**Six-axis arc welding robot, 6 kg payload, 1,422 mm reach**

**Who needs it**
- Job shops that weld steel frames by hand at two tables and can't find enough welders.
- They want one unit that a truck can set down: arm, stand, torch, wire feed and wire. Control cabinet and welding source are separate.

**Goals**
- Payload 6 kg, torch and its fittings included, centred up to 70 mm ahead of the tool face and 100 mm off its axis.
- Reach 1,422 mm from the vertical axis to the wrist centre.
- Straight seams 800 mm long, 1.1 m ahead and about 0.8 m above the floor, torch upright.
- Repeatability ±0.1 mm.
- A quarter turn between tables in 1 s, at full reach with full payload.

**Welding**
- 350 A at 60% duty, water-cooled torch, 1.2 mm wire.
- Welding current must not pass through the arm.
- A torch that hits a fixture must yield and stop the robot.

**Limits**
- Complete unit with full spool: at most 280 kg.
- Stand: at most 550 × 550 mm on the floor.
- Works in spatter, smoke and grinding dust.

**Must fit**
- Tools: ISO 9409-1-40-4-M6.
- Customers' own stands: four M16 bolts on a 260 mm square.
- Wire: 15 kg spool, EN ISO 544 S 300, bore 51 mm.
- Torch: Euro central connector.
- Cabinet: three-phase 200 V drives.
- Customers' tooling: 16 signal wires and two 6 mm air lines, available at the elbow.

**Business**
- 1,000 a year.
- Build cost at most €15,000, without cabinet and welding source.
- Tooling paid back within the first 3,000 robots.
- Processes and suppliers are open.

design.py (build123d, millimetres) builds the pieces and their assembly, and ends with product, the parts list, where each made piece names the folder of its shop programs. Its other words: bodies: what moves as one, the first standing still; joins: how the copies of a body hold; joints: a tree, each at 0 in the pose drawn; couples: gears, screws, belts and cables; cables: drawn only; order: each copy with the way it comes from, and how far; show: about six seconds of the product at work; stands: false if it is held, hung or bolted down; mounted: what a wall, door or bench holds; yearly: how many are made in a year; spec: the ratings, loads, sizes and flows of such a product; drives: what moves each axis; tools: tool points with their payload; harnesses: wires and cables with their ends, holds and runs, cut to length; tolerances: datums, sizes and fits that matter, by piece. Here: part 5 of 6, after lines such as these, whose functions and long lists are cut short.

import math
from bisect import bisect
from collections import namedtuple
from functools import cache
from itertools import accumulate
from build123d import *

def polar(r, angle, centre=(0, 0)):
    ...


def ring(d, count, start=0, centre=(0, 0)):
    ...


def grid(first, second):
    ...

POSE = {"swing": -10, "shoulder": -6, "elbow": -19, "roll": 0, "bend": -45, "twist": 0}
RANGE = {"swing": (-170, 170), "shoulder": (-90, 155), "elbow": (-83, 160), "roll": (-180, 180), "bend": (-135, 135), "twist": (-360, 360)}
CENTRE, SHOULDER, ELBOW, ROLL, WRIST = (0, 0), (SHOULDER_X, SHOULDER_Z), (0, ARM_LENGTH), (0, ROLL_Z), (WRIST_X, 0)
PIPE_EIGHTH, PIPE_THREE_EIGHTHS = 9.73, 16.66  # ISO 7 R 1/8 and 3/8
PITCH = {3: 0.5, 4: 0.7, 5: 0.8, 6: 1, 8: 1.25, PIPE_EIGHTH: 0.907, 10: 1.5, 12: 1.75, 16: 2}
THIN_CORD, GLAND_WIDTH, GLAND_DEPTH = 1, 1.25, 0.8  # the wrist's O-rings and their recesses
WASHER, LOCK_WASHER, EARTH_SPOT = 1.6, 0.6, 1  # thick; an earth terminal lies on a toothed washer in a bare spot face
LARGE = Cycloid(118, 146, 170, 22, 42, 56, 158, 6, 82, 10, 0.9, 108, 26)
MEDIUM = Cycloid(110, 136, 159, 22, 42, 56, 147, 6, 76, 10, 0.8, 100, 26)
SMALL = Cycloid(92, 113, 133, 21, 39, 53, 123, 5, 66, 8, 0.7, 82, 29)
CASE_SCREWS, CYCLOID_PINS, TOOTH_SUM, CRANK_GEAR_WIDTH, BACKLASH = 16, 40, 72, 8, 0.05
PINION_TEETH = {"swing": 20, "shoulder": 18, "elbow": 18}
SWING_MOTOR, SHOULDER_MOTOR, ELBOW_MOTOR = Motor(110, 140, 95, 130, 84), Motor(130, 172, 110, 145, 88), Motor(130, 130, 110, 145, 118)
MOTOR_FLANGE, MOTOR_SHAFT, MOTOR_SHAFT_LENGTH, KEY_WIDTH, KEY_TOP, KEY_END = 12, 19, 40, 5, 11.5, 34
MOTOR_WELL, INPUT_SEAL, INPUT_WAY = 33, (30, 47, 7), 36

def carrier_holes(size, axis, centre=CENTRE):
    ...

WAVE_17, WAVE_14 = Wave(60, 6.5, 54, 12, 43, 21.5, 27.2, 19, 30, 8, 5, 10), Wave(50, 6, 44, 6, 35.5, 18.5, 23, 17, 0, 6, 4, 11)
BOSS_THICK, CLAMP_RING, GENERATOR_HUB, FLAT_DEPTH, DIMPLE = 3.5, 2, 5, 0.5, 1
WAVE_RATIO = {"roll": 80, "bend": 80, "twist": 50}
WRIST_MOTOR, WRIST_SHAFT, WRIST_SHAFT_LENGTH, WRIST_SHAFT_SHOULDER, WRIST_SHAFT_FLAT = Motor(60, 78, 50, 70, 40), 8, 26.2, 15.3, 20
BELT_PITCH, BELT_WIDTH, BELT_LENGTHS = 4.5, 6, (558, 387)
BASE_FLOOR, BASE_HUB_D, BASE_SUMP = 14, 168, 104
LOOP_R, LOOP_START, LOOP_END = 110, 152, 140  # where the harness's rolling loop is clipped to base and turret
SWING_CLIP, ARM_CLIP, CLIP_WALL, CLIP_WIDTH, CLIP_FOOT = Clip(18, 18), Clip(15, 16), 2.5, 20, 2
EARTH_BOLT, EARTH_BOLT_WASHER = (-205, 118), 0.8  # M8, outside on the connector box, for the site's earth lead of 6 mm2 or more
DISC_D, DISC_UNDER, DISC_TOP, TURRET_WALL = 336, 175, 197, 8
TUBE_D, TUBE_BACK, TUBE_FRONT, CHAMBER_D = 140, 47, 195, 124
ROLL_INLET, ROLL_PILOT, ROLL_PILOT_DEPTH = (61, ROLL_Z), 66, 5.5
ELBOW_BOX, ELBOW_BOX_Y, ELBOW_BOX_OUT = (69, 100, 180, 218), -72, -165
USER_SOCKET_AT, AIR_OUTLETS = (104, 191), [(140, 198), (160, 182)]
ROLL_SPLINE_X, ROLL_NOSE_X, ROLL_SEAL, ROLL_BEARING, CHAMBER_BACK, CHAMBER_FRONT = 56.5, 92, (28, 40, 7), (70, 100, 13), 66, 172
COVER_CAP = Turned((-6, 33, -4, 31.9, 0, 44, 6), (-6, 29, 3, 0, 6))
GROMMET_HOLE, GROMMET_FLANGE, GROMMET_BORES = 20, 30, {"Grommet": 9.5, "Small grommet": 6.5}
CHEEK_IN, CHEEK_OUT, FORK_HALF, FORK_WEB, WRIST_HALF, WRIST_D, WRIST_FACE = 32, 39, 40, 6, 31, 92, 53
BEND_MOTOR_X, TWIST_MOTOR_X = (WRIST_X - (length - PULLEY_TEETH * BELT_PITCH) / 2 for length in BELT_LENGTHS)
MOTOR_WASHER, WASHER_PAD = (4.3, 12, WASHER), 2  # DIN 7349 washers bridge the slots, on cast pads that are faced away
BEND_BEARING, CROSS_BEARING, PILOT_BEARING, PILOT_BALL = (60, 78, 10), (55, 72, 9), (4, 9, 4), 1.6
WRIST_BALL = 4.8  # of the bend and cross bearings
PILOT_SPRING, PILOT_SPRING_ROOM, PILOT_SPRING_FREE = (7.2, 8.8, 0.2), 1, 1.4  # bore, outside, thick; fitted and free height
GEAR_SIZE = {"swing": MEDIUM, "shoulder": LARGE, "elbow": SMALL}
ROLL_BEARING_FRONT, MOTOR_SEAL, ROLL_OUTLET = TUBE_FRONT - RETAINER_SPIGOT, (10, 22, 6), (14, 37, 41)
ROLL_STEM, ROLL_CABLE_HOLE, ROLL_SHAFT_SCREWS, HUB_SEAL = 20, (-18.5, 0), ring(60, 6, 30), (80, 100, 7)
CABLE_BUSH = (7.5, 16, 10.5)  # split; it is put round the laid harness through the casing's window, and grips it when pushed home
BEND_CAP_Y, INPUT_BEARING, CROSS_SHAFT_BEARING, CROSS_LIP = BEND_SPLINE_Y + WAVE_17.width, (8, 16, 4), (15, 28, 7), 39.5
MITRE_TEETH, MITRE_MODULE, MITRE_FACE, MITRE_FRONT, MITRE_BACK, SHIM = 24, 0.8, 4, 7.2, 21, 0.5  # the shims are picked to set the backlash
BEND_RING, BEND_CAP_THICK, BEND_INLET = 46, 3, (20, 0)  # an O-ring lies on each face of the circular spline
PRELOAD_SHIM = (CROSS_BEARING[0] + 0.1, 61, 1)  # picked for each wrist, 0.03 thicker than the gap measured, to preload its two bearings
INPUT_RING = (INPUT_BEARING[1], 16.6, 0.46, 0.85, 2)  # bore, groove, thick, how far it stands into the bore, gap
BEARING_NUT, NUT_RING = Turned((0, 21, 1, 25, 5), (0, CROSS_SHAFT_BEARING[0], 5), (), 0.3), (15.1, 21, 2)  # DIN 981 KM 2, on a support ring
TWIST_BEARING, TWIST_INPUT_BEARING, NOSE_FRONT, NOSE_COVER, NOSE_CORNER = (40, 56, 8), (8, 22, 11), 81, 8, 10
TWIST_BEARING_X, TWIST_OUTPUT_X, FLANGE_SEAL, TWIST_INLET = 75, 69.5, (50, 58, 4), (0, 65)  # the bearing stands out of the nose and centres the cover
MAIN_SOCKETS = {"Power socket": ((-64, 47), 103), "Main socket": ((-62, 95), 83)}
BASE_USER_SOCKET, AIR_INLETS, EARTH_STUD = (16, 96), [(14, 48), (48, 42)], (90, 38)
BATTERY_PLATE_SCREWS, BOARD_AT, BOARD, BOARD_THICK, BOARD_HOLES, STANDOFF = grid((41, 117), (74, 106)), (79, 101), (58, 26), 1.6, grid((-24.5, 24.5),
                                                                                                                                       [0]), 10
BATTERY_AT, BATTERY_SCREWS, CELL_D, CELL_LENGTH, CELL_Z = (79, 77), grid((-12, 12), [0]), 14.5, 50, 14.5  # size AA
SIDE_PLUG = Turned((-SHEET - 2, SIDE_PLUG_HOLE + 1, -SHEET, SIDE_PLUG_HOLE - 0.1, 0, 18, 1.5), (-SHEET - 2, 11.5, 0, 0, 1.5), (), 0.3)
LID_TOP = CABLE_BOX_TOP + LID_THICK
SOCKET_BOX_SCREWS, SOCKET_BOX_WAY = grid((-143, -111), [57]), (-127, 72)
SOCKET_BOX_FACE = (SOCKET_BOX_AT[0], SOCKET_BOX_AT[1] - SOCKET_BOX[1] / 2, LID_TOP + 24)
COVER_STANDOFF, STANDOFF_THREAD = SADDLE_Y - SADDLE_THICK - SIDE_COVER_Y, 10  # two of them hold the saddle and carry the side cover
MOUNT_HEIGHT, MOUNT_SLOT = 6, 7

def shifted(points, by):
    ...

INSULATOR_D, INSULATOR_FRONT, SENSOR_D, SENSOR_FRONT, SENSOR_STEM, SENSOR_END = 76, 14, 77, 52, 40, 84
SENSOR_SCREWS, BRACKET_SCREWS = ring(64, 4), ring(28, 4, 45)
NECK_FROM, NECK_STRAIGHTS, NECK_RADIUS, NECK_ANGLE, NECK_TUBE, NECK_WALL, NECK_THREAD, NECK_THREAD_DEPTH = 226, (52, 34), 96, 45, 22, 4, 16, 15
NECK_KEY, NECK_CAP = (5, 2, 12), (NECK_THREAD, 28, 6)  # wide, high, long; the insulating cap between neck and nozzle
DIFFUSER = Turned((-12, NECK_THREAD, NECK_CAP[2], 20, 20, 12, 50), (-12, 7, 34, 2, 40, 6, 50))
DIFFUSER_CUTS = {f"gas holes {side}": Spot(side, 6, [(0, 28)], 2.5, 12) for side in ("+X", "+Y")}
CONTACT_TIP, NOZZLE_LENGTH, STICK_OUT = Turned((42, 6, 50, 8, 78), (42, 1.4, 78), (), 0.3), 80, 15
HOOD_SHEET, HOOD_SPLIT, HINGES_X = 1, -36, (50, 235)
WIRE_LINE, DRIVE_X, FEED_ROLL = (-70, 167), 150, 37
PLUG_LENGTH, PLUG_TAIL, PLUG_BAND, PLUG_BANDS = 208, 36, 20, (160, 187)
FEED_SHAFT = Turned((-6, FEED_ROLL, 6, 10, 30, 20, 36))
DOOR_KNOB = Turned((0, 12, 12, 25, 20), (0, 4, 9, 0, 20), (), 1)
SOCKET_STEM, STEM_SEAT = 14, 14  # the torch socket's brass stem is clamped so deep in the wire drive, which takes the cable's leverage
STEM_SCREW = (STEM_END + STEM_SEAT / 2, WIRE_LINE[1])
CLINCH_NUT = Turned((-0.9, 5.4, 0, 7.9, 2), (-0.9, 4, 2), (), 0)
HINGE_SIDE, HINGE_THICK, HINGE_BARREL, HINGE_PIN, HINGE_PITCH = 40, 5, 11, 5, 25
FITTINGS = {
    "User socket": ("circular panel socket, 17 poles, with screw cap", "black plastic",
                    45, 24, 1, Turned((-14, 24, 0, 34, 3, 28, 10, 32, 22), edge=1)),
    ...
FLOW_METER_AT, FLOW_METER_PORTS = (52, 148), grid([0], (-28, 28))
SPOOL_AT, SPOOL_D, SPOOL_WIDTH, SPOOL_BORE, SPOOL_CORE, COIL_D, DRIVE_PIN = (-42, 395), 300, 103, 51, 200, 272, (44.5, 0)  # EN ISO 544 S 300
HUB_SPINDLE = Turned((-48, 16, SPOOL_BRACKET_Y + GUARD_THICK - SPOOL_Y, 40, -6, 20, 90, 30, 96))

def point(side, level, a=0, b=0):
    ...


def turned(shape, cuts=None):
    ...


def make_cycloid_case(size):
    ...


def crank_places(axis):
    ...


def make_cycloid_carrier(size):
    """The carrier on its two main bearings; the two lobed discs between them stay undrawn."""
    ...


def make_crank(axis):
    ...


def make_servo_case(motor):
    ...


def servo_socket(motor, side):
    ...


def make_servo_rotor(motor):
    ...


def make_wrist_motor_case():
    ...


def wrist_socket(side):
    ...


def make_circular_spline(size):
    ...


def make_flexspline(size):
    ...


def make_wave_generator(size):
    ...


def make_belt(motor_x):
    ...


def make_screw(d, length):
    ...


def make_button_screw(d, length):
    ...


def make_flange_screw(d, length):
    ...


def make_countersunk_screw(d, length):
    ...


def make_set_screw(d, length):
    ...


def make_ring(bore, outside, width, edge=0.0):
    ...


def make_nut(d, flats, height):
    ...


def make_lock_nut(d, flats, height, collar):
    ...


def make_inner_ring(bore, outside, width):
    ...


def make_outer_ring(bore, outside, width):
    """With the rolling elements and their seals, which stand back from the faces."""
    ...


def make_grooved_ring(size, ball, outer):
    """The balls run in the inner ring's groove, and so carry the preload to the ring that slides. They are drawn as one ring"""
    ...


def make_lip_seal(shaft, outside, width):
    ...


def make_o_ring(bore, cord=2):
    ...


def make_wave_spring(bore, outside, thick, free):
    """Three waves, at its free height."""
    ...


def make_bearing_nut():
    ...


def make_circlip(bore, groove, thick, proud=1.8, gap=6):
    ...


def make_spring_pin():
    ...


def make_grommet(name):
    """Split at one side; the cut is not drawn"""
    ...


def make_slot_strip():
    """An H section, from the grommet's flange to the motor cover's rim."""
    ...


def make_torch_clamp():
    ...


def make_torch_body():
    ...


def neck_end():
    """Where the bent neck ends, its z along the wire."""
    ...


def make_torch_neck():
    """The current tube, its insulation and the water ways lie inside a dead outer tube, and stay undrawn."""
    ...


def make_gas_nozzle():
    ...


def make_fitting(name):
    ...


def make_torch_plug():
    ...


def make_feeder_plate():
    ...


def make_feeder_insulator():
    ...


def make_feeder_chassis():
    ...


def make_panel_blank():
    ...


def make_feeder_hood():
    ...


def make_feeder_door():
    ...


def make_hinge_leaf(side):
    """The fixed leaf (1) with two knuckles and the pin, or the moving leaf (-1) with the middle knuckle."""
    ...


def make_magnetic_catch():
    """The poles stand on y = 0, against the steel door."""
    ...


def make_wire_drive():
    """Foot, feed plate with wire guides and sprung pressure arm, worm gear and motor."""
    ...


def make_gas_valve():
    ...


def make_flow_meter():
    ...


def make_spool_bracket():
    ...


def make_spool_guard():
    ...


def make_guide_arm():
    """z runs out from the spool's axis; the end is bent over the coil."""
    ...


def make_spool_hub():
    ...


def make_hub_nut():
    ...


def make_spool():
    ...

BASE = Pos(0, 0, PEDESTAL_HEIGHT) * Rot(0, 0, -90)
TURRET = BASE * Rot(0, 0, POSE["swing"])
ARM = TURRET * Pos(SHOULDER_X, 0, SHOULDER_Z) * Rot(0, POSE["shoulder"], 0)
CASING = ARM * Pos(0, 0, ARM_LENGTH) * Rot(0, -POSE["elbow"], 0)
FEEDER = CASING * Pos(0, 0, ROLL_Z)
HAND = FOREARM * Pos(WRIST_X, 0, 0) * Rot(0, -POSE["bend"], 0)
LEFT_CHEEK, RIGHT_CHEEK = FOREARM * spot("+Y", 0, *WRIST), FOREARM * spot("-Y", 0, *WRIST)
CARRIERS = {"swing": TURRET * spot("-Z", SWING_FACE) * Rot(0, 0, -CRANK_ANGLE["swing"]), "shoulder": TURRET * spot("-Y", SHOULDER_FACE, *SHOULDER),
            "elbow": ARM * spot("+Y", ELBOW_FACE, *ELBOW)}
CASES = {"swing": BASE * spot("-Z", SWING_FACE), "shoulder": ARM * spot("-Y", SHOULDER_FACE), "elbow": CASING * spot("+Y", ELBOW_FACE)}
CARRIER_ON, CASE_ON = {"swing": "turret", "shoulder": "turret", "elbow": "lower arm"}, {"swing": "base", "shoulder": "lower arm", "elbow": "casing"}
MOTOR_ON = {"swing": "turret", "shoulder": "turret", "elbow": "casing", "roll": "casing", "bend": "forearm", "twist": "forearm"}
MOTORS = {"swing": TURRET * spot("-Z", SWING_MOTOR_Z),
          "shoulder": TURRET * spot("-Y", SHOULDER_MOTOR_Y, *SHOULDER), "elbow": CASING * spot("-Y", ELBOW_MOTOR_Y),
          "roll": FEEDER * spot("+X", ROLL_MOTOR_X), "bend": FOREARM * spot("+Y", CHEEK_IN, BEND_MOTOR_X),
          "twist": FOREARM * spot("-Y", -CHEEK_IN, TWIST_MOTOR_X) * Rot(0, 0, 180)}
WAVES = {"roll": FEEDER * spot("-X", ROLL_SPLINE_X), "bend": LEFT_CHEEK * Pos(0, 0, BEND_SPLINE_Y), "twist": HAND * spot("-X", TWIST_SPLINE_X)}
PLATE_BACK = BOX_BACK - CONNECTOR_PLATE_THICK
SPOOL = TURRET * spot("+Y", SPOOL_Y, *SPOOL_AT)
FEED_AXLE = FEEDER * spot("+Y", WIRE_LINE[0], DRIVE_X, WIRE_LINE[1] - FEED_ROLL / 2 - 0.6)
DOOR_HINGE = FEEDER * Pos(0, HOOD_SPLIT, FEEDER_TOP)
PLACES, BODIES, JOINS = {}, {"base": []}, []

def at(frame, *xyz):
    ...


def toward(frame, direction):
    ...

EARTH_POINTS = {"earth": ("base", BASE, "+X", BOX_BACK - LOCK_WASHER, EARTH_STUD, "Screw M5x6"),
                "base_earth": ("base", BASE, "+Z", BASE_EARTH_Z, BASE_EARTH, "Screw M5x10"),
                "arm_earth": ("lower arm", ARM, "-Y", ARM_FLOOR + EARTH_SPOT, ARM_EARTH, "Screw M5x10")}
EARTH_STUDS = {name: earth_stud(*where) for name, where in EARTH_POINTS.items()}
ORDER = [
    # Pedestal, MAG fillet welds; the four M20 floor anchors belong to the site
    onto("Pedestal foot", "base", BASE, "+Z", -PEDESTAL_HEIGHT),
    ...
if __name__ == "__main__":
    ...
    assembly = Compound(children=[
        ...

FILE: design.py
        PLACES["Torch body"][0] * make_torch_body(),  # Torch body-1
        PLACES["Torch clamp"][0] * make_torch_clamp(),  # Torch clamp-1
        PLACES["Torch neck"][0] * make_torch_neck(),  # Torch neck-1
        PLACES["Neck cap"][0] * make_ring(*NECK_CAP, 0.5),  # Neck cap-1
        PLACES["Gas nozzle"][0] * make_gas_nozzle(),  # Gas nozzle-1
        PLACES["Feeder plate"][0] * make_feeder_plate(),  # Feeder plate-1
        PLACES["Feeder insulator"][0] * make_feeder_insulator(),  # Feeder insulator-1
        PLACES["Feeder chassis"][0] * make_feeder_chassis(),  # Feeder chassis-1
        PLACES["Flow meter"][0] * make_flow_meter(),  # Flow meter-1
        PLACES["Wire drive"][0] * make_wire_drive(),  # Wire drive-1
        PLACES["Gas valve"][0] * make_gas_valve(),  # Gas valve-1
        PLACES["Magnetic catch"][0] * make_magnetic_catch(),  # Magnetic catch-1
        PLACES["Door knob"][0] * turned(DOOR_KNOB),  # Door knob-1
        PLACES["Feeder hood"][0] * make_feeder_hood(),  # Feeder hood-1
        PLACES["Feeder door"][0] * make_feeder_door(),  # Feeder door-1
        PLACES["Torch plug"][0] * make_torch_plug(),  # Torch plug-1
        PLACES["Spool bracket"][0] * make_spool_bracket(),  # Spool bracket-1
        PLACES["Guide arm"][0] * make_guide_arm(),  # Guide arm-1
        PLACES["Spool guard"][0] * make_spool_guard(),  # Spool guard-1
        PLACES["Spool hub"][0] * make_spool_hub(),  # Spool hub-1
        PLACES["Spool"][0] * make_spool(),  # Spool-1
        *(PLACES["Swing reducer crank"] * make_crank("swing")),  # Swing reducer crank
        PLACES["Swing reducer case"][0] * make_cycloid_case(MEDIUM),  # Swing reducer case-1
        PLACES["Swing reducer carrier"][0] * make_cycloid_carrier(MEDIUM),  # Swing reducer carrier-1
        PLACES["Swing motor"][0] * make_servo_case(SWING_MOTOR),  # Swing motor-1
        PLACES["Swing motor rotor"][0] * make_servo_rotor(SWING_MOTOR),  # Swing motor rotor-1
        *(PLACES["Shoulder reducer crank"] * make_crank("shoulder")),  # Shoulder reducer crank
        PLACES["Shoulder reducer case"][0] * make_cycloid_case(LARGE),  # Shoulder reducer case-1
        PLACES["Shoulder reducer carrier"][0] * make_cycloid_carrier(LARGE),  # Shoulder reducer carrier-1
        PLACES["Shoulder motor"][0] * make_servo_case(SHOULDER_MOTOR),  # Shoulder motor-1
        PLACES["Shoulder motor rotor"][0] * make_servo_rotor(SHOULDER_MOTOR),  # Shoulder motor rotor-1
        *(PLACES["Elbow reducer crank"] * make_crank("elbow")),  # Elbow reducer crank
        PLACES["Elbow reducer case"][0] * make_cycloid_case(SMALL),  # Elbow reducer case-1
        PLACES["Elbow reducer carrier"][0] * make_cycloid_carrier(SMALL),  # Elbow reducer carrier-1
        PLACES["Elbow motor"][0] * make_servo_case(ELBOW_MOTOR),  # Elbow motor-1
        PLACES["Elbow motor rotor"][0] * make_servo_rotor(ELBOW_MOTOR),  # Elbow motor rotor-1
        PLACES["Roll flexspline"][0] * make_flexspline(WAVE_17),  # Roll flexspline-1
        PLACES["Roll circular spline"][0] * make_circular_spline(WAVE_17),  # Roll circular spline-1
        PLACES["Roll wave generator"][0] * make_wave_generator(WAVE_17),  # Roll wave generator-1
        PLACES["Twist flexspline"][0] * make_flexspline(WAVE_14),  # Twist flexspline-1
        PLACES["Twist circular spline"][0] * make_circular_spline(WAVE_14),  # Twist circular spline-1
        PLACES["Twist wave generator"][0] * make_wave_generator(WAVE_14),  # Twist wave generator-1
        PLACES["Bend flexspline"][0] * make_flexspline(WAVE_17),  # Bend flexspline-1
        PLACES["Bend circular spline"][0] * make_circular_spline(WAVE_17),  # Bend circular spline-1
        PLACES["Bend wave generator"][0] * make_wave_generator(WAVE_17),  # Bend wave generator-1
        PLACES["Roll bearing outer ring"][0] * make_outer_ring(*ROLL_BEARING),  # Roll bearing outer ring-1
        PLACES["Roll bearing inner ring"][0] * make_inner_ring(*ROLL_BEARING),  # Roll bearing inner ring-1

        PLACES["Pilot bearing outer ring"][0] * make_grooved_ring(PILOT_BEARING, PILOT_BALL, outer=True),  # Pilot bearing outer ring-1
        PLACES["Pilot bearing inner ring"][0] * make_grooved_ring(PILOT_BEARING, PILOT_BALL, outer=False),  # Pilot bearing inner ring-1
        PLACES["Bend bearing outer ring"][0] * make_grooved_ring(BEND_BEARING, WRIST_BALL, outer=True),  # Bend bearing outer ring-1
        PLACES["Bend bearing inner ring"][0] * make_grooved_ring(BEND_BEARING, WRIST_BALL, outer=False),  # Bend bearing inner ring-1
        PLACES["Cross bearing outer ring"][0] * make_grooved_ring(CROSS_BEARING, WRIST_BALL, outer=True),  # Cross bearing outer ring-1
        PLACES["Cross bearing inner ring"][0] * make_grooved_ring(CROSS_BEARING, WRIST_BALL, outer=False),  # Cross bearing inner ring-1
        PLACES["Twist bearing outer ring"][0] * make_outer_ring(*TWIST_BEARING),  # Twist bearing outer ring-1
        PLACES["Twist bearing inner ring"][0] * make_inner_ring(*TWIST_BEARING),  # Twist bearing inner ring-1
        PLACES["Twist input bearing outer ring"][0] * make_outer_ring(*TWIST_INPUT_BEARING),  # Twist input bearing outer ring-1
        PLACES["Twist input bearing inner ring"][0] * make_inner_ring(*TWIST_INPUT_BEARING),  # Twist input bearing inner ring-1
        PLACES["Bend input bearing outer ring"][0] * make_outer_ring(*INPUT_BEARING),  # Bend input bearing outer ring-1
        PLACES["Bend input bearing inner ring"][0] * make_inner_ring(*INPUT_BEARING),  # Bend input bearing inner ring-1
        *(PLACES["Cross shaft bearing outer ring"] * make_outer_ring(*CROSS_SHAFT_BEARING)),  # Cross shaft bearing outer ring
        *(PLACES["Cross shaft bearing inner ring"] * make_inner_ring(*CROSS_SHAFT_BEARING)),  # Cross shaft bearing inner ring
        *(PLACES["Dowel 16x36"] * make_ring(0, 16, 36, 1)),  # Dowel 16x36
        *(PLACES["Washer M16"] * make_ring(17, 30, 3)),  # Washer M16
        PLACES["Swing case O-ring"][0] * make_o_ring(MEDIUM.spigot - 3.6),  # Swing case O-ring-1
        PLACES["Swing carrier O-ring"][0] * make_o_ring(MEDIUM.face_ring),  # Swing carrier O-ring-1
        *(PLACES["Input seal"] * make_lip_seal(*INPUT_SEAL)),  # Input seal
        *(PLACES["Sealing ring"] * make_ring(5.2, 8.9, 1)),  # Sealing ring
        PLACES["Shoulder case O-ring"][0] * make_o_ring(LARGE.spigot - 3.6),  # Shoulder case O-ring-1
        PLACES["Shoulder carrier O-ring"][0] * make_o_ring(LARGE.face_ring),  # Shoulder carrier O-ring-1
        PLACES["Elbow case O-ring"][0] * make_o_ring(SMALL.spigot - 3.6),  # Elbow case O-ring-1
        PLACES["Elbow carrier O-ring"][0] * make_o_ring(SMALL.face_ring),  # Elbow carrier O-ring-1
        *(PLACES["Grease plug"] * make_set_screw(PIPE_EIGHTH, 7)),  # Grease plug
        PLACES["Roll seal"][0] * make_lip_seal(*ROLL_SEAL),  # Roll seal-1
        PLACES["Hub seal"][0] * make_lip_seal(*HUB_SEAL),  # Hub seal-1
        PLACES["Motor seal"][0] * make_lip_seal(*MOTOR_SEAL),  # Motor seal-1
        PLACES["Flange seal"][0] * make_lip_seal(*FLANGE_SEAL),  # Flange seal-1
        PLACES["Roll flange O-ring"][0] * make_o_ring(ROLL_PILOT, THIN_CORD),  # Roll flange O-ring-1
        *(PLACES["Bend spline O-ring"] * make_o_ring(BEND_RING, THIN_CORD)),  # Bend spline O-ring
        PLACES["Cable bush"][0] * make_ring(CABLE_BUSH[0], CABLE_BUSH[1] + 0.5, CABLE_BUSH[2], 0.5),  # Cable bush-1
        *(PLACES["Wrist motor"] * make_wrist_motor_case()),  # Wrist motor
        *(PLACES["Washer M4"] * make_ring(4.3, 9, 0.8)),  # Washer M4
        PLACES["Circlip 22"][0] * make_circlip(22, 23, 1),  # Circlip 22-1
        *(PLACES["Gear shim"] * make_ring(8.1, 14, SHIM)),  # Gear shim
        PLACES["Preload shim"][0] * make_ring(*PRELOAD_SHIM),  # Preload shim-1
        PLACES["Nut ring"][0] * make_ring(*NUT_RING),  # Nut ring-1
        PLACES["Circlip 28"][0] * make_circlip(28, 29.4, 1.2),  # Circlip 28-1
        PLACES["Retaining ring 16"][0] * make_circlip(*INPUT_RING),  # Retaining ring 16-1
        PLACES["Bearing nut"][0] * make_bearing_nut(),  # Bearing nut-1
        PLACES["Bend belt"][0] * make_belt(BEND_MOTOR_X),  # Bend belt-1
        PLACES["Twist belt"][0] * make_belt(TWIST_MOTOR_X),  # Twist belt-1
        *(PLACES["User socket"] * make_fitting("User socket")),  # User socket
        *(PLACES["Air inlet"] * make_fitting("Air inlet")),  # Air inlet
        *(PLACES["Standoff"] * make_nut(3, 5.5, STANDOFF)),  # Standoff
        PLACES["Grommet"][0] * make_grommet("Grommet"),  # Grommet-1
        PLACES["Small grommet"][0] * make_grommet("Small grommet"),  # Small grommet-1
        PLACES["Slot strip"][0] * make_slot_strip(),  # Slot strip-1
        PLACES["Side plug"][0] * turned(SIDE_PLUG),  # Side plug-1
        PLACES["Panel blank"][0] * make_panel_blank(),  # Panel blank-1
        *(PLACES["Air outlet"] * make_fitting("Air outlet")),  # Air outlet
        PLACES["Cover cap"][0] * turned(COVER_CAP),  # Cover cap-1
        *(PLACES["Dowel 6x12"] * make_ring(0, 6, 12, 0.5)),  # Dowel 6x12
        *(PLACES["Spring pin 3x10"] * make_spring_pin()),  # Spring pin 3x10
        *(PLACES["Washer M8"] * make_ring(8.4, 16, WASHER)),  # Washer M8
        *(PLACES["Toothed washer"] * make_ring(5.3, 10, LOCK_WASHER)),  # Toothed washer
        PLACES["Earth washer"][0] * make_ring(8.4, 15, EARTH_BOLT_WASHER),  # Earth washer-1
        *(PLACES["Motor washer"] * make_ring(*MOTOR_WASHER)),  # Motor washer
        PLACES["Pilot spring"][0] * make_wave_spring(*PILOT_SPRING, PILOT_SPRING_FREE),  # Pilot spring-1
        *(PLACES["Washer M6"] * make_ring(6.4, 12, WASHER)),  # Washer M6
        PLACES["Gas diffuser"][0] * turned(DIFFUSER, DIFFUSER_CUTS),  # Gas diffuser-1
        PLACES["Contact tip"][0] * turned(CONTACT_TIP),  # Contact tip-1
        *(PLACES["Clinch nut M4"] * turned(CLINCH_NUT)),  # Clinch nut M4
        PLACES["Torch socket"][0] * make_fitting("Torch socket"),  # Torch socket-1
        *(PLACES["Control socket"] * make_fitting("Control socket")),  # Control socket
        *(PLACES["Hose coupling"] * make_fitting("Hose coupling")),  # Hose coupling
        *(PLACES["Panel button"] * make_fitting("Panel button")),  # Panel button
        PLACES["Inch knob"][0] * make_fitting("Inch knob"),  # Inch knob-1
        *(PLACES["Conduit coupling"] * make_fitting("Conduit coupling")),  # Conduit coupling
        PLACES["Current socket"][0] * make_fitting("Current socket"),  # Current socket-1
        PLACES["Feed roll"][0] * turned(FEED_SHAFT),  # Feed roll-1
        *(PLACES["Hinge leaf"] * make_hinge_leaf(1)),  # Hinge leaf
        *(PLACES["Door leaf"] * make_hinge_leaf(-1)),  # Door leaf
        *(PLACES["Lock nut M4"] * make_lock_nut(4, 7, 3.2, 5)),  # Lock nut M4
        PLACES["Lock nut M6"][0] * make_lock_nut(6, 10, 5.2, 7),  # Lock nut M6-1
        *(PLACES["Hose clamp"] * make_ring(PLUG_TAIL, PLUG_TAIL + 2, PLUG_BAND)),  # Hose clamp
        PLACES["Hub spindle"][0] * turned(HUB_SPINDLE),  # Hub spindle-1
        PLACES["Lock nut M16"][0] * make_lock_nut(16, 24, 14.8, 19.6),  # Lock nut M16-1
        PLACES["Wire coil"][0] * make_ring(SPOOL_CORE, COIL_D, SPOOL_WIDTH - 12),  # Wire coil-1
        PLACES["Hub nut"][0] * make_hub_nut(),  # Hub nut-1
        *(PLACES["Panel nut M24"] * make_nut(24, 27, 4)),  # Panel nut M24
        *(PLACES["Panel nut M22"] * make_nut(22, 25, 4)),  # Panel nut M22
        *(PLACES["Panel nut M14"] * make_nut(14, 17, 4)),  # Panel nut M14
        PLACES["Panel nut M42"][0] * make_nut(42, 48, 4),  # Panel nut M42-1
        *(PLACES["Panel nut M20"] * make_nut(20, 23, 4)),  # Panel nut M20
        *(PLACES["Panel nut M12"] * make_nut(12, 15, 4)),  # Panel nut M12
        *(PLACES["Panel nut M16"] * make_nut(16, 19, 4)),  # Panel nut M16
        *(PLACES["Set screw M3x5"] * make_set_screw(3, 5)),  # Set screw M3x5
        *(PLACES["Button screw M3x6"] * make_button_screw(3, 6)),  # Button screw M3x6
        *(PLACES["Button screw M3x8"] * make_button_screw(3, 8)),  # Button screw M3x8
        *(PLACES["Screw M3x12"] * make_screw(3, 12)),  # Screw M3x12
        *(PLACES["Button screw M3x14"] * make_button_screw(3, 14)),  # Button screw M3x14
        *(PLACES["Screw M3x16"] * make_screw(3, 16)),  # Screw M3x16
        *(PLACES["Screw M4x6"] * make_screw(4, 6)),  # Screw M4x6
        *(PLACES["Button screw M4x6"] * make_button_screw(4, 6)),  # Button screw M4x6
        *(PLACES["Button screw M4x8"] * make_button_screw(4, 8)),  # Button screw M4x8
        *(PLACES["Screw M4x8"] * make_screw(4, 8)),  # Screw M4x8
        *(PLACES["Button screw M4x10"] * make_button_screw(4, 10)),  # Button screw M4x10
        *(PLACES["Screw M4x10"] * make_screw(4, 10)),  # Screw M4x10
        *(PLACES["Countersunk screw M4x12"] * make_countersunk_screw(4, 12)),  # Countersunk screw M4x12
        *(PLACES["Countersunk screw M4x16"] * make_countersunk_screw(4, 16)),  # Countersunk screw M4x16
        *(PLACES["Screw M4x12"] * make_screw(4, 12)),  # Screw M4x12
        *(PLACES["Screw M4x16"] * make_screw(4, 16)),  # Screw M4x16
        *(PLACES["Screw M4x20"] * make_screw(4, 20)),  # Screw M4x20
        PLACES["Screw M4x25"][0] * make_screw(4, 25),  # Screw M4x25-1
        *(PLACES["Screw M4x35"] * make_screw(4, 35)),  # Screw M4x35
        PLACES["Screw M5x6"][0] * make_screw(5, 6),  # Screw M5x6-1
        PLACES["Screw M4x5"][0] * make_screw(4, 5),  # Screw M4x5-1
        *(PLACES["Set screw M5x6"] * make_set_screw(5, 6)),  # Set screw M5x6
        *(PLACES["Screw M5x10"] * make_screw(5, 10)),  # Screw M5x10
        *(PLACES["Screw M5x12"] * make_screw(5, 12)),  # Screw M5x12
        *(PLACES["Screw M5x14"] * make_screw(5, 14)),  # Screw M5x14
        *(PLACES["Screw M5x25"] * make_screw(5, 25)),  # Screw M5x25
        *(PLACES["Screw M5x30"] * make_screw(5, 30)),  # Screw M5x30
        *(PLACES["Screw M5x35"] * make_screw(5, 35)),  # Screw M5x35
        *(PLACES["Screw M5x40"] * make_screw(5, 40)),  # Screw M5x40
        *(PLACES["Screw M5x90"] * make_screw(5, 90)),  # Screw M5x90
        *(PLACES["Set screw M6x6"] * make_set_screw(6, 6)),  # Set screw M6x6
        *(PLACES["Screw M6x12"] * make_screw(6, 12)),  # Screw M6x12
        *(PLACES["Screw M6x14"] * make_screw(6, 14)),  # Screw M6x14
        *(PLACES["Flange screw M6x16"] * make_flange_screw(6, 16)),  # Flange screw M6x16
        *(PLACES["Screw M6x18"] * make_screw(6, 18)),  # Screw M6x18
        *(PLACES["Screw M6x30"] * make_screw(6, 30)),  # Screw M6x30
        *(PLACES["Screw M6x35"] * make_screw(6, 35)),  # Screw M6x35
        *(PLACES["Screw M8x20"] * make_screw(8, 20)),  # Screw M8x20
        *(PLACES["Screw M8x25"] * make_screw(8, 25)),  # Screw M8x25
        *(PLACES["Screw M8x30"] * make_screw(8, 30)),  # Screw M8x30
        PLACES["Screw M12x20"][0] * make_screw(12, 20),  # Screw M12x20-1
        *(PLACES["Screw M12x25"] * make_screw(12, 25)),  # Screw M12x25
        *(PLACES["Screw M10x35"] * make_screw(10, 35)),  # Screw M10x35
        *(PLACES["Screw M16x40"] * make_screw(16, 40)),  # Screw M16x40
    ])


# ======== The product

BLUE, LIGHT_BLUE, WHITE, GREY = "#1c6bd8 paint", "#7ab6ec paint", "#dcdcda paint", "#8e949c paint"
A356, BAR_ALLOY, C45, S235, DC01 = "aluminium A356", "aluminium 6061-T6", "steel C45", "mild steel S235", "steel DC01"


def made(material, finish, *names):
    return {name: {"folder": name.lower().replace(" ", "_"), "material": material, "finish": finish} for name in names}


def bought(what, finish, grams, threads=(), **more):
    return {"bought": what, "finish": finish, "grams": grams, **({"threads": list(threads)} if threads else {}), **more}


def thread(male, d, start, end, points=(CENTRE,), pitch=None, axis="Z"):
    return [{"male": male, "d": d, "pitch": pitch or PITCH[d], "from": list(point(axis, start, *p)), "to": list(point(axis, end, *p))}
            for p in points]


def cycloid_ratio(axis):
    """Turns of the motor to one of the joint; the elbow's motor stands on the case, the others on the carrier."""
    return CYCLOID_PINS * (TOOTH_SUM - PINION_TEETH[axis]) / PINION_TEETH[axis] + (axis == "elbow")


def main_drive(axis, rating, reducer_grams, motor, motor_grams):
    name, size = axis.capitalize(), GEAR_SIZE[axis]
    gear, servo_name = f"cycloidal reducer with main bearings, {cycloid_ratio(axis):g} to 1, {rating} N m", f"AC servo motor 200 V, {motor}, to 4500 rpm, with 24 V brake and absolute encoder"
    return {f"{name} reducer case": bought(gear, "grey steel", 0.4 * reducer_grams, material="alloy steel"),
            f"{name} reducer carrier": bought(gear, "ground steel", 0.48 * reducer_grams,
                                              thread(False, size.carrier_screw, 0, 17, carrier_holes(size, "shoulder")), material="alloy steel"),
            f"{name} reducer crank": bought(gear, "bright steel", 0.04 * reducer_grams, material="alloy steel"),
            f"{name} motor": bought(servo_name, "black paint", 0.75 * motor_grams, material="aluminium"),
            f"{name} motor rotor": bought(servo_name, "bright steel", 0.25 * motor_grams,
                                          thread(False, 5, MOTOR_SHAFT_LENGTH, MOTOR_SHAFT_LENGTH - 13), material="steel")}


def wave_set(axis, size, frame, rating, grams):
    name, what = axis.capitalize(), f"strain wave reducer, cup component set {frame} with clamp ring, {WAVE_RATIO[axis]} to 1, {rating} N m"
    return {f"{name} circular spline": bought(what, "grey steel", 0.5 * grams, material="cast iron"),
            f"{name} flexspline": bought(what, "bright steel", 0.2 * grams, material="alloy steel"),
            f"{name} wave generator": bought(what, "bright steel", 0.3 * grams,
                                             thread(False, 3, size.bore / 2, size.bore / 2 + 5, [(0, -GENERATOR_HUB / 2)], axis="X"),
                                             material="bearing steel")}


def rings(name, kind, size, grams, seals="two contact lips"):
    what = "{} {} x {} x {}, sealed by {}".format(kind, *size, seals)
    return {f"{name} {part} ring": bought(what, "ground steel", share * grams, material="bearing steel")
            for part, share in (("outer", 0.65), ("inner", 0.35))}


STANDARDS = {"Screw": "ISO4762", "Button screw": "ISO7380", "Countersunk screw": "ISO10642", "Set screw": "ISO4026",
             "Washer": "ISO7089", "Lock nut": "ISO10511", "Clinch nut": "CLINCH", "Dowel": "ISO2338"}
WRIST_SERVO = "AC servo motor 200 V, 100 W, 0.318 N m, flat 60 frame, to 6000 rpm, with 24 V brake and absolute encoder"
WIRE_DRIVE, SPOOL_HUB_UNIT, DOOR_HINGES = "two-roll wire drive with insulated feed plate and worm gear motor 24 V 100 W", "spool hub for S 300 spools with friction brake", "torque hinge 40 x 40, 0.8 N m, for M4"
MOUTH_THREADS = {"Torch socket": thread(False, 30, 14, -4, pitch=1.5), "Air inlet": thread(False, PIPE_THREE_EIGHTHS, 14, 2, pitch=1.337)}
PIECES = {
    **made(S235, WHITE, "Pedestal foot", "Pedestal column", "Pedestal gusset", "Pedestal top"),
    **made("cast iron", BLUE, "Base"), **made("ductile iron", BLUE, "Turret"),
    **made(A356, BLUE, "Lower arm", "Elbow casing", "Motor cover", "Elbow box", "Forearm", "Wrist body"),
    **made("aluminium A380", BLUE, "Forearm cover"),
    **made(S235, BLUE, "Stop block", "Connector plate", "Turret lid", "Bearing cover"),
    **made(DC01, BLUE, "Battery plate", "Turret side cover", "Arm cover"),
    **made(DC01, "zinc steel", "Cable saddle", "Cable support"), **made("FR4", "green plastic", "Battery board"),
    **made("case-hardening steel 16MnCr5", "ground steel", "Swing input gear", "Shoulder input gear", "Elbow input gear"),
    **made(C45, "blackened steel", "Roll shaft", "Roll hub", "Bend housing", "Bend shaft",
           "Cross housing", "Cross shaft", "Twist cap", "Twist shaft", "Output shaft", "Tool flange", "Pulley spacer"),
    **made(BAR_ALLOY, "aluminium", "Roll motor flange", "Bend cap", "Torch bracket", "Torch clamp"),
    **made(BAR_ALLOY, BLUE, "Roll retainer", "Wrist nose", "Feeder plate"),
    **made("phenolic laminate", "#d8d2b4 plastic", "Insulating flange"),
    **made("phenolic laminate", "#8a6a45 plastic", "Feeder insulator"), **made("aluminium 5052-H32", "#222428 paint", "Feeder chassis"),
    **made(DC01, LIGHT_BLUE, "Feeder hood", "Feeder door"), **made(S235, GREY, "Spool bracket", "Guide arm"), **made(DC01, GREY, "Spool guard"),
    **main_drive("swing", 412, 6300, "450 W, 2.86 N m, 110 frame", 5000), **main_drive("shoulder", 490, 7200, "850 W, 5.39 N m, 130 frame", 7600),
    **main_drive("elbow", 245, 3800, "450 W, 2.86 N m, 130 frame", 5600),
    "Wrist motor": bought(WRIST_SERVO, "black paint", 560, thread(False, 4, 0, -9, ring(WRIST_MOTOR.circle, 2, 45)), material="aluminium"),
    "Wrist motor rotor": bought(WRIST_SERVO, "bright steel", 160, thread(False, 4, WRIST_SHAFT_LENGTH, WRIST_SHAFT_LENGTH - 9), material="steel"),
    **wave_set("roll", WAVE_17, 17, 22, 150), **wave_set("bend", WAVE_17, 17, 22, 150), **wave_set("twist", WAVE_14, "14 high torque", 7, 90),
    **rings("Roll bearing", "crossed roller bearing", ROLL_BEARING, 350, "one contact lip at the rear; open in front, toward the grease way"),
    **rings("Twist bearing", "crossed roller bearing", TWIST_BEARING, 70),
    **rings("Bend bearing", "thin section ball bearing", BEND_BEARING, 105), **rings("Cross bearing", "thin section ball bearing", CROSS_BEARING, 83),
    **rings("Pilot bearing", "ball bearing", PILOT_BEARING, 1), **rings("Bend input bearing", "ball bearing", INPUT_BEARING, 3),
    **rings("Cross shaft bearing", "ball bearing", CROSS_SHAFT_BEARING, 16),
    **rings("Twist input bearing", "double-row angular ball bearing", TWIST_INPUT_BEARING, 20),
    "Pulley": bought("timing pulley 4.5 mm pitch, 20 teeth, 6 mm belt, bore 8 with flat", "aluminium", 12, material="aluminium"),
    **{f"{axis} belt": bought(f"timing belt 4.5 mm pitch, 6 wide, endless, {length} long, {length / BELT_PITCH:g} teeth",
                              "black rubber", length / 60, material="rubber", flexible=True)
       for axis, length in zip(("Bend", "Twist"), BELT_LENGTHS)},
    "Mitre gear": bought("mitre bevel gear, module 0.8, 24 teeth, hardened and lapped, bore 8 with flat", "bright steel", 17, material="alloy steel"),
    "Bearing nut": bought("bearing lock nut DIN 981 KM 2, M15 x 1", "blackened steel", 9, thread(False, 15, 0, 5, pitch=1), material="steel"),
    **{f"Circlip {d}": bought(f"internal circlip DIN 472 for bore {d}", "blackened steel", 1.5, material="spring steel", flexible=True)
       for d in (22, 28)},
    "Retaining ring 16": bought("light single-turn internal retaining ring for bore 16, without lugs, 0.46 thick", "bright steel", 0.2,
                                material="spring steel", flexible=True),
    **{name: bought("radial shaft seal {} x {} x {} {}".format(*size, compound), "black rubber", grams, material="rubber " + compound)
       for name, size, compound, grams in (("Input seal", INPUT_SEAL, "FKM", 12), ("Roll seal", ROLL_SEAL, "NBR", 11), ("Hub seal", HUB_SEAL, "NBR", 32),
                                           ("Motor seal", MOTOR_SEAL, "FKM", 4), ("Flange seal", FLANGE_SEAL, "NBR", 4))},
    "Sealing ring": bought("flat sealing ring DIN 7603 5 x 9 x 1, copper, for M5", "copper", 0.4, material="copper"),
    "Flange screw M6x16": bought("flanged button head screw ISO 7380-2, M6 x 16", "blackened steel", 5, thread(True, 6, 0, -16), material="steel"),
    "Gear shim": bought("shim ring 8 x 14 x 0.5, steel, DIN 988", "bright steel", 0.4, material="steel"),
    "Preload shim": bought("shim ring 55 x 61, steel, picked from 0.9 to 1.4 thick", "bright steel", 4, material="steel"),
    "Nut ring": bought("support ring 15 x 21 x 2, steel, DIN 988", "bright steel", 2.6, material="steel"),
    "Toothed washer": bought("serrated lock washer DIN 6798 A 5.3", "zinc steel", 0.3, material="spring steel"),
    "Earth washer": bought("serrated lock washer DIN 6798 A 8.4", "zinc steel", 0.8, material="spring steel"),
    "Motor washer": bought("heavy washer DIN 7349, 4.3 x 12 x 1.6", "blackened steel", 1.2, material="steel"),
    "Spring pin 3x10": bought("slotted spring pin ISO 8752 3 x 10, heavy duty, 6.32 kN", "oiled spring steel", 0.33, material="spring steel", flexible=True),
    "Pilot spring": bought("wave spring washer for a bearing in a 9 mm bore, 3 waves, 1.4 free, 20 N at 1.0", "bright steel", 0.03,
                           material="spring steel", flexible=True),
    **{name: bought(f"O-ring {bore} x {THIN_CORD} NBR", "black rubber", 0.2, material="rubber NBR")
       for name, bore in (("Roll flange O-ring", ROLL_PILOT), ("Bend spline O-ring", BEND_RING))},
    **{f"{axis.capitalize()} {part} O-ring": bought(f"O-ring {bore} x 2 NBR", "black rubber", 1.5, material="rubber NBR")
       for axis, size in GEAR_SIZE.items() for part, bore in (("case", size.spigot - 4), ("carrier", size.face_ring))},
    "Grease plug": bought("socket screw plug R 1/8", "blackened steel", 3, thread(True, PIPE_EIGHTH, 0, -7), material="steel"),
    "Stop pad": bought("urethane bumper pad 20 x 20 x 10, 90 Shore A", "black rubber", 4.8, material="TPU"),
    **{name: bought(f"rubber-lined steel P-clip DIN 3016, {size.bore} x {CLIP_WIDTH}, for M6", "zinc steel", grams, material="steel")
       for name, size, grams in (("Harness clip", SWING_CLIP, 16), ("Loop clip", ARM_CLIP, 14))},
    "Saddle insert": bought("split rubber clamp insert 36 x 37 x 24 with lips, bore 15", "black rubber", 33, material="rubber NBR"),
    "Tapped tie mount": bought("cable tie mount with M4 insert", "white plastic", 2.5, thread(False, 4, 0, MOUNT_HEIGHT), material="PA6"),
    **{name: bought(f"split rubber grommet for a {GROMMET_HOLE} mm hole, bore {bore}, 4 mm panel", "black rubber", 4, material="rubber")
       for name, bore in GROMMET_BORES.items()},
    "Slot strip": bought("rubber H section for a 9 mm gap in a 4 mm panel, cut to length", "black rubber", 7, material="rubber"),
    "Cable bush": bought("split rubber cable bush 7.5 x 16 x 10.5", "black rubber", 2, material="rubber"),
    "Side plug": bought("snap-in blanking cap for a 14 mm hole", "#8e949c plastic", 1, material="TPE"),
    "Panel blank": bought("snap-in blank for a 37 x 15 panel window", "black plastic", 2, material="TPE"),
    "Cover cap": bought("snap-in blanking cap for a 32 mm hole", "#1c6bd8 plastic", 8, material="TPE"),
    "Socket box": bought("die-cast terminal box 112 x 52 x 45, tapped M24", BLUE, 230, material="aluminium",
                         threads=thread(False, 4, LID_TOP, LID_TOP + 6, SOCKET_BOX_SCREWS)
                         + thread(False, 24, SOCKET_BOX_FACE[1], SOCKET_BOX_FACE[1] + 6, [SOCKET_BOX_FACE[::2]], 1, "Y")),
    "Power socket": bought("heavy-duty bulkhead connector, size 16B, 40 contacts and earth, 500 V 16 A", "grey paint", 200, material="aluminium"),
    "Main socket": bought("heavy-duty bulkhead connector, size 10B, 42 contacts and earth, 250 V 10 A", "grey paint", 160, material="aluminium"),
    "Battery": bought("lithium cell AA 3.6 V 2.6 Ah, with fused lead", "black plastic", 20),
    "Battery clip": bought("screw-down clip for an AA cell", "black plastic", 5, thread(False, 3, 0, 6.8, BATTERY_SCREWS), material="PA6"),
    "Cover standoff": bought("hexagon standoff M5 x 45, male and female", "zinc steel", 19,
                             thread(True, 5, 0, -STANDOFF_THREAD) + thread(False, 5, COVER_STANDOFF, COVER_STANDOFF - STANDOFF_THREAD), material="steel"),
    "Standoff": bought("hexagon standoff M3 x 10", "brass", 1.2, thread(False, 3, 0, STANDOFF), material="brass"),
    **{name: bought(what, finish, grams, thread(True, d, 0, -10, pitch=pitch) + MOUTH_THREADS.get(name, []))
       for name, (what, finish, grams, d, pitch, _) in FITTINGS.items()},
    **{f"Panel nut M{d}": bought(f"panel nut M{d} x {pitch}", "nickel", 0.3 * d, thread(False, d, 0, 4, pitch=pitch), material="brass")
       for *_, d, pitch, _ in FITTINGS.values()},
    "Collision sensor": bought("torch collision sensor, spring-loaded, with 24 V break contact", "#2a9a86 paint", 620,
                               thread(False, 5, SENSOR_END, SENSOR_END - 11, BRACKET_SCREWS), material="aluminium"),
    "Sensor boot": bought("rubber boot for the collision sensor", "black rubber", 25, material="rubber"),
    "Torch body": bought("robot torch body with neck collet clamp, water-cooled, 400 A", "#2c2c30 plastic", 620),
    "Torch neck": bought("45 degree swan neck for the robot torch, keyed, water-cooled, with insulated outer tube, 400 A", "black paint", 330,
                         [{**thread(False, NECK_THREAD, 0, 0)[0], "from": at(neck_end(), 0, 0, 0), "to": at(neck_end(), 0, 0, -NECK_THREAD_DEPTH)}], material="copper"),
    "Neck cap": bought("insulating cap for the swan neck, 16 x 28 x 6", "#d8d2b4 plastic", 5, material="PTFE"),
    "Torch plug": bought("Euro central connector plug with cable support", "black plastic", 380, thread(True, 30, -4, 14, pitch=1.5)),
    "Hose clamp": bought("crimp band for a 36 mm hose", "stainless steel", 18, material="stainless steel"),
    "Gas diffuser": bought("gas diffuser and tip holder M16", "brass", 70,
                           thread(True, NECK_THREAD, 0, -12) + thread(True, 20, 6, 20, pitch=1.5) + thread(False, 6, 50, 40), material="brass"),
    "Contact tip": bought("contact tip M6 for 1.2 mm wire", "copper", 12, thread(True, 6, 42, 50), material="copper"),
    "Gas nozzle": bought("conical gas nozzle with insulated thread and seat", "chrome", 90, thread(False, 20, 6, 20, pitch=1.5), material="copper"),
    "Wire drive": bought(WIRE_DRIVE, "dark grey paint", 1750, material="aluminium",
                         threads=thread(False, 6, WIRE_LINE[0] - 14, WIRE_LINE[0] - SOCKET_STEM / 2, [STEM_SCREW], axis="Y")),
    "Feed roll": bought(WIRE_DRIVE, "bright steel", 110, material="steel"),
    "Gas valve": bought("gas solenoid valve 24 V 6 W", "black plastic", 130),
    "Flow meter": bought("panel flow meter for argon, 25 l/min", "clear", 70, thread(True, 12, 0, -10, FLOW_METER_PORTS, 1), material="acrylic"),
    "Hinge leaf": bought(DOOR_HINGES, "black paint", 38, material="zinc"), "Door leaf": bought(DOOR_HINGES, "black paint", 27, material="zinc"),
    "Magnetic catch": bought("magnetic catch 50 x 15, 15 N", "white plastic", 20, material="ABS"),
    "Door knob": bought("pull knob 25 x 20 with M4 insert", "black plastic", 8, thread(False, 4, 0, 9), material="PA6"),
    "Hub spindle": bought(SPOOL_HUB_UNIT, "zinc steel", 330, thread(True, 16, *HUB_SPINDLE.outside[2::-2]), material="steel"),
    "Spool hub": bought(SPOOL_HUB_UNIT, "black plastic", 190, thread(True, 44, SPOOL_WIDTH - 2, SPOOL_WIDTH + 20, pitch=3), material="PA6"),
    "Hub nut": bought("spool hub nut M44 x 3", "aluminium", 110, thread(False, 44, 0, 16, pitch=3), material="aluminium"),
    "Spool": bought("wire spool S 300", "black plastic", 750, material="PS", prop=True),
    "Wire coil": bought("welding wire 1.2 mm, 15 kg, layer wound", "bright steel", 15000, material="stainless steel", prop=True),
    **{name: {"bought": f"{STANDARDS[kind]} {size}", "finish": "blackened steel"}
       for name in PLACES for kind, _, size in [name.rpartition(" ")] if kind in STANDARDS},
}


def hinge(name, on, moves, frame, side="+Z", **more):
    limits = {"range": [end - POSE[name] for end in RANGE[name]]} if name in RANGE else {}
    return {"name": name, "type": "hinge", "on": on, "moves": moves, "at": at(frame, 0, 0, 0), "axis": toward(frame, side), **limits, **more}


def couple(follows, drive, ratio, between, **more):
    return {"follows": follows, "drive": drive, "ratio": ratio, "between": between, **more}


JOINTS = [
    hinge("swing", "base", "turret", CASES["swing"], "-Z"), hinge("shoulder", "turret", "lower arm", CASES["shoulder"], "-Z"),
    hinge("elbow", "lower arm", "casing", CASES["elbow"], "-Z"),
    hinge("roll", "casing", "forearm", FEEDER * Pos(TUBE_FRONT, 0, 0), "+X"),
    hinge("bend", "forearm", "wrist", HAND, "-Y"), hinge("twist", "wrist", "tool", HAND * Pos(NOSE_FRONT, 0, 0), "+X"),
    *(hinge(f"{axis} crank {k + 1}", CARRIER_ON[axis], f"{axis} crank {k + 1}", CARRIERS[axis] * Pos(*centre, 30), "-Z")
      for axis in CARRIERS for k, centre in enumerate(crank_places(axis))),
    *(hinge(f"{axis} rotor", MOTOR_ON[axis], f"{axis} rotor", frame) for axis, frame in MOTORS.items()),
    hinge("bend shaft", "forearm", "bend shaft", WAVES["bend"]), hinge("twist shaft", "wrist", "twist shaft", HAND * Pos(MITRE_BACK, 0, 0), "+X"),
    hinge("cross shaft", "wrist", "cross shaft", RIGHT_CHEEK * Pos(0, 0, CHEEK_IN)),  # borne in the forearm on the bend axis; counted from the wrist, whose gear it drives
    hinge("wire feed", "casing", "feed roll", FEED_AXLE), hinge("spool", "turret", "spool", SPOOL, holds_by=["Spool hub-1", "Hub spindle-1"]),
    hinge("feeder door", "casing", "feeder door", DOOR_HINGE * Pos(HINGES_X[0], 0, HINGE_BARREL / 2),
          "-X", range=[0, 182], holds_by=["Door leaf-1", "Hinge leaf-1"]),  # shut, the magnetic catch holds it too
]

COUPLES = [
    *(couple(f"{axis} crank {k}", axis, sense * CYCLOID_PINS,
             [f"{axis.capitalize()} reducer crank-{k}", f"{axis.capitalize()} reducer {output}-1"], unit=True)
      for axis, sense, output in (("swing", -1, "carrier"), ("shoulder", 1, "case"), ("elbow", 1, "case")) for k in (1, 2, 3)),
    *(couple(f"{axis} rotor", f"{axis} crank 1", sense * cycloid_ratio(axis) / CYCLOID_PINS,
             [f"{axis.capitalize()} input gear-1", f"{axis.capitalize()} reducer crank-1"])
      for axis, sense in (("swing", 1), ("shoulder", 1), ("elbow", -1))),
    couple("roll rotor", "roll", -WAVE_RATIO["roll"], ["Roll wave generator-1", "Roll flexspline-1"], unit=True),
    couple("bend shaft", "bend", WAVE_RATIO["bend"], ["Bend wave generator-1", "Bend flexspline-1"], unit=True),
    {"follows": "bend rotor", "drive": "bend shaft", "between": ["Pulley-3", "Pulley-1"], "belt": "Bend belt-1"},
    couple("twist shaft", "twist", -WAVE_RATIO["twist"], ["Twist wave generator-1", "Twist flexspline-1"], unit=True),
    couple("cross shaft", "twist shaft", -1, ["Mitre gear-2", "Mitre gear-1"]),
    {"follows": "twist rotor", "drive": "cross shaft", "between": ["Pulley-4", "Pulley-2"], "belt": "Twist belt-1"},
]
# Rated: the motor's torque times the ratio at 80% (cycloidal) or 70 to 75% (strain wave), or the reducer's rating where that is less.
DRIVES = [
    *({"joint": axis, "by": by, "rated": rated, "peak": peak, "speed": speed, "brake": True, **({"with": "bend"} if axis == "twist" else {})}
      for axis, by, rated, peak, speed in (
        ("swing", ["Swing motor-1", "Swing motor rotor-1"], 238, 740, 220),
        ("shoulder", ["Shoulder motor-1", "Shoulder motor rotor-1"], 490, 1225, 200),
        ("elbow", ["Elbow motor-1", "Elbow motor rotor-1"], 245, 610, 220), ("roll", ["Wrist motor-1", "Wrist motor rotor-1"], 19, 43, 410),
        ("bend", ["Wrist motor-2", "Wrist motor rotor-2"], 18, 43, 410), ("twist", ["Wrist motor-3", "Wrist motor rotor-3"], 7, 23, 610))),
    # 21 m of wire a minute, pushed with 160 N
    {"joint": "wire feed", "by": ["Wire drive-1", "Feed roll-1"], "rated": 3, "peak": 8, "speed": 1100},
]


# ======== Wiring
# The controller and the welding source stand in cabinets of their own; their cables end at the base's sockets and the feeder's back panel.
# 200 V three-phase from six amplifiers, by the Power socket: swing and elbow 3.8 A (11 peak), shoulder 7.1 A (17), wrist motors 0.9 A (2.8); U, V, W and earth to each power plug.
# The socket's contacts bear 16 A; each shoulder phase takes two of them, whose wires share one 2.5 mm2 crimp contact at the motor.
# 24 V from the brake relays, by the Power socket: 0.4 A for each axis; a pair to each power plug. The stop button drops amplifiers and relays.
# 5 V, 0.15 A and a serial pair for each encoder, by the Main socket, in a screened cable whose drain wire has a pin at both ends; its third pair brings 3.6 V from the battery board.
# 16 user wires with earth and two air hoses run from the base to the elbow box; wires 7 and 8 also branch to the turret's socket.
# Earth: a lead of its own from the site to the M8 bolt on the base; from the Power socket's two earth terminals in AWG12 to the studs of
# connector plate and base, and on in AWG14 to the lower arm; in AWG18 or more through each motor's frame to turret, casing and forearm.
# Each user socket's earth contact has one wire, from the nearest stud. Breakers and fuses are in the cabinets.
# 24 V from the welding source, by the feeder's control socket: wire drive 5.5 A, gas valve 0.25 A, three buttons, the inch knob and the collision sensor's contact.

def led(frame, *points):
    return [at(frame, *p) for p in points]


def end(on, by, frame, place, out, row=None, **more):
    return {"on": on, "by": by, "at": at(frame, *place), "out": toward(frame, out), **({"row": toward(frame, row)} if row else {}), **more}


def contacts(on, frame, side, level, points):
    """The contacts in a socket's back, numbered from 1."""
    middle = [sum(values) / len(points) for values in zip(*points)]
    return end(on, "solder", frame, point(side, level, *middle), side,
               pins={str(k + 1): at(frame, *point(side, level, *p)) for k, p in enumerate(points)})


def hold(frame, place, along, **by):
    return {**by, "at": at(frame, *place), "along": toward(frame, along)}


def breakout(body, frame, place, along):
    return hold(frame, place, along, body=body)


def tied(number, r):
    """A bundle of radius r, tied through the slot of a tie mount."""
    return hold(PLACES["Tapped tie mount"][number - 1], (MOUNT_SLOT, 0, MOUNT_HEIGHT + r), "+X", tie=f"Tapped tie mount-{number}")


def clipped(clip, number, size, **when):
    return hold(PLACES[clip][number - 1], (0, 0, size.bore / 2 + CLIP_WALL), "+X", by=f"{clip}-{number}", **when)


def sleeve_end(body, number, sense, rise=0):
    return breakout(body, PLACES["Loop clip"][number - 1], (sense * SLEEVE_GAP, 0, ARM_CLIP.bore / 2 + CLIP_WALL + 2 * rise), (1, 0, sense * rise))


def round_base(*stations):
    return [at(BASE, *polar(LOOP_R, angle), z) for angle, z in stations]


def user_contacts(centre):
    return ring(16, 11, 0, centre) + ring(8, 6, 0, centre)


def hose(name, kind, d, first, way_points, second, length, **more):
    return {"name": name, "ends": {"a": first, "b": second}, "runs": [["a", length, *way_points, "b"]],
            "cables": [{"kind": kind, "d": d, "from": "a", "to": "b"}], **more}


def motor_plugs(axis, copy):
    if axis in SERVOS:
        return {f"{axis}_{use}": end(copy, by, MOTORS[axis], servo_socket(SERVOS[axis], side), "-X", **ANGLED.get(axis, {}))
                for use, by, side in (("power", "M17 6", 1), ("encoder", "M12 8", -1))}
    return {f"{axis}_{use}": end(copy, by, MOTORS[axis], wrist_socket(side), "-X", "+Y", keyed="by coding ribs and colour", **LATE_PLUGS.get(axis, {}))
            for use, by, side in (("power", "Micro-Fit 2x3", 1), ("encoder", "Micro-Fit 2x4", -1))}


def wrist_plugs(other, out):
    """One half of the two plug pairs under the motor cover, at which the wrist's harness parts from the arm's."""
    return {f"wrist_{use}": {"by": by, "at": at(CASING, *place), "out": toward(CASING, out), "row": toward(CASING, "+Z"), "body": "casing",
                             "mates": f"{other}.wrist_{use}"}
            for use, by, place in (("power", "Micro-Fit 2x6", (0, -41, 170)), ("encoder", "Micro-Fit 2x7", (2, -45, 145)))}


def far_end(axis, use, pin):
    """Where a motor's wire ends in the arm's harness: at the motor, or at the plug pair."""
    if axis in WRIST_AXES:
        return f"wrist_{use}", str(WRIST_AXES.index(axis) * {"power": 6, "encoder": 7}[use] + pin)
    return f"{axis}_{use}", str(pin)


def power_wires(axis):
    """Net, size and amps, by the pins of a motor's power plug."""
    awg, amps = PHASES[axis]
    return [*((f"{axis} {phase}", f"AWG{awg} PTFE 600 V {colour}", amps) for phase, colour in zip("UVW", ("red", "white", "blue"))),
            (f"{axis} PE", f"AWG{16 if axis == 'shoulder' else 18} PTFE green-yellow", 0),
            (f"{axis} BRAKE+", "AWG24 PTFE brown", 0.4), (f"{axis} BRAKE-", "AWG24 PTFE black", 0.4)]


def encoder_cable(axis, first, second):
    """first, second: the end and pin of each core, by its number."""
    return {"kind": "3x2x0.08 thin-walled screened robot cable with drain wire and a heavier supply pair", "d": 3.5, "from": first(1)[0], "to": second(1)[0],
            "cores": [[f"{axis} {net}" if k <= len(ENCODER_CORES) else net, first(k)[1], second(k)[1],
                       f"{colour} {SUPPLY_PAIR} mm2" if net in ("5V", "0V") else colour, amps]
                      for k, (net, colour, amps) in enumerate(ENCODER_CORES + BATTERY_CORES, 1)]}


WRIST_AXES = ("bend", "twist")
SERVOS = {"swing": SWING_MOTOR, "shoulder": SHOULDER_MOTOR, "elbow": ELBOW_MOTOR}
# Angled plugs, whose cables lie close along the motor; their shells go on after threading.
ANGLED = {axis: {"exit": along, "fitted_in_place": True}
          for axis, along in (("shoulder", toward(TURRET, (0, -1, -0.5))), ("elbow", toward(CASING, "-Y")))}
# The twist motor's plugs pass the roll shaft's open hole; the bend motor's housings go onto their contacts after threading.
LATE_PLUGS = {"bend": {"after": "Bend belt-1", "fitted_in_place": True}, "twist": {"after": "Twist belt-1"}}
PHASES = {"swing": (18, 3.8), "shoulder": (18, 7.1 / 2), "elbow": (18, 3.8), "roll": (24, 0.9), "bend": (24, 0.9), "twist": (24, 0.9)}  # AWG, amps in one wire
ENCODER_CORES = [("5V", "red", 0.15), ("0V", "black", 0.15), ("DATA+", "blue", 0.02), ("DATA-", "white", 0.02), ("SCREEN", "green", 0)]
BATTERY_CORES = [("VBAT", "orange", 0.001), ("GND", "grey", 0.001)]
SUPPLY_PAIR = 0.14  # mm2, of each encoder cable's 5 V and 0 V cores
WRIST_BUNDLE_R, TWIST_BUNDLE_R, JACKET, SOCKET_BACK = 4.3, 3.2, "sleeve 30", PLATE_BACK + 12
LOOP_LOW, LOOP_HIGH = BASE_FLOOR + CLIP_WALL + SWING_CLIP.bore / 2, DISC_UNDER - CLIP_WALL - SWING_CLIP.bore / 2
SLEEVE_GAP = 14  # each sleeve is tied onto the bundle so far from the middle of a clamp, which grips the wires themselves
SHOULDER_LOOP = [*led(TURRET, (120, -174, 358)), *led(ARM, (8, -186, 32), (0, -170, 148))]
ELBOW_LOOP = [*led(ARM, (-5, -184, 565)), *led(CASING, (45, -177, 68), (118, -131, 124))]
ROLL_LOOP = [(86, 46, 80), (102, 42, 20), (118, 36, -45), (135, 28, -110), (155, 20, -165)]  # x, radius, angle
ARM_STANDS = {"after": "Loop clip-3"}
ARM_HARNESS = {
    # The loop is laid and clipped in the open base, and clipped to the turret while that hangs above it. The rest is led on once the arm stands.
    "name": "Arm", "after": "Screw M6x30-16",
    "ends": {
        "power": contacts("Power socket-1", BASE, "+X", SOCKET_BACK, shifted([*grid(range(-27, 28, 6), (-9, -3, 3, 9)), (36, 0), (-36, 0)], MAIN_SOCKETS["Power socket"][0])),
        "signal": contacts("Main socket-1", BASE, "+X", SOCKET_BACK, shifted(grid(range(-15, 16, 6), range(-10, 11, 5)), MAIN_SOCKETS["Main socket"][0])),
        "user_in": contacts("User socket-1", BASE, "+X", PLATE_BACK + 14, user_contacts(BASE_USER_SOCKET)),
        "user_out": contacts("User socket-3", CASING, "+Y", ELBOW_BOX_OUT + 14, user_contacts(USER_SOCKET_AT)),
        "user_turret": contacts("User socket-2", TURRET, "+Y", SOCKET_BOX_FACE[1] + 14, ring(8, 2, 0, SOCKET_BOX_FACE[::2])),
        **{name: end(EARTH_STUDS[name][1]["put"][0], "ring M5", frame, point(side, level + LOCK_WASHER * int(side[0] + "1"), *place), out, side, mm2=6, **when)
           for (name, (_, frame, side, level, place, _)), out, when in zip(EARTH_POINTS.items(), ("+Z", "-X", "-Z"), ({}, {}, ARM_STANDS))},
        "battery": {"board": "Battery board-1", "ref": "J3"},
        "jackets": hold(BASE, (-178, -34, 72), (0.5, 1, -0.5), by="strip"),
        **{f"air_in_{k + 1}": end(f"Air inlet-{k + 1}", "fitting", BASE, (PLATE_BACK + 20, *p), "+X") for k, p in enumerate(AIR_INLETS)},
        **{f"air_out_{k + 1}": end(f"Air outlet-{k + 1}", "fitting", CASING, point("Y", ELBOW_BOX_OUT + 14, *p), "+Y")
           for k, p in enumerate(AIR_OUTLETS)},
        **{name: {**plug, **ARM_STANDS} for drive in DRIVES[:4] for name, plug in motor_plugs(drive["joint"], drive["by"][0]).items()},
        **wrist_plugs("Wrist", "-X"),
    },
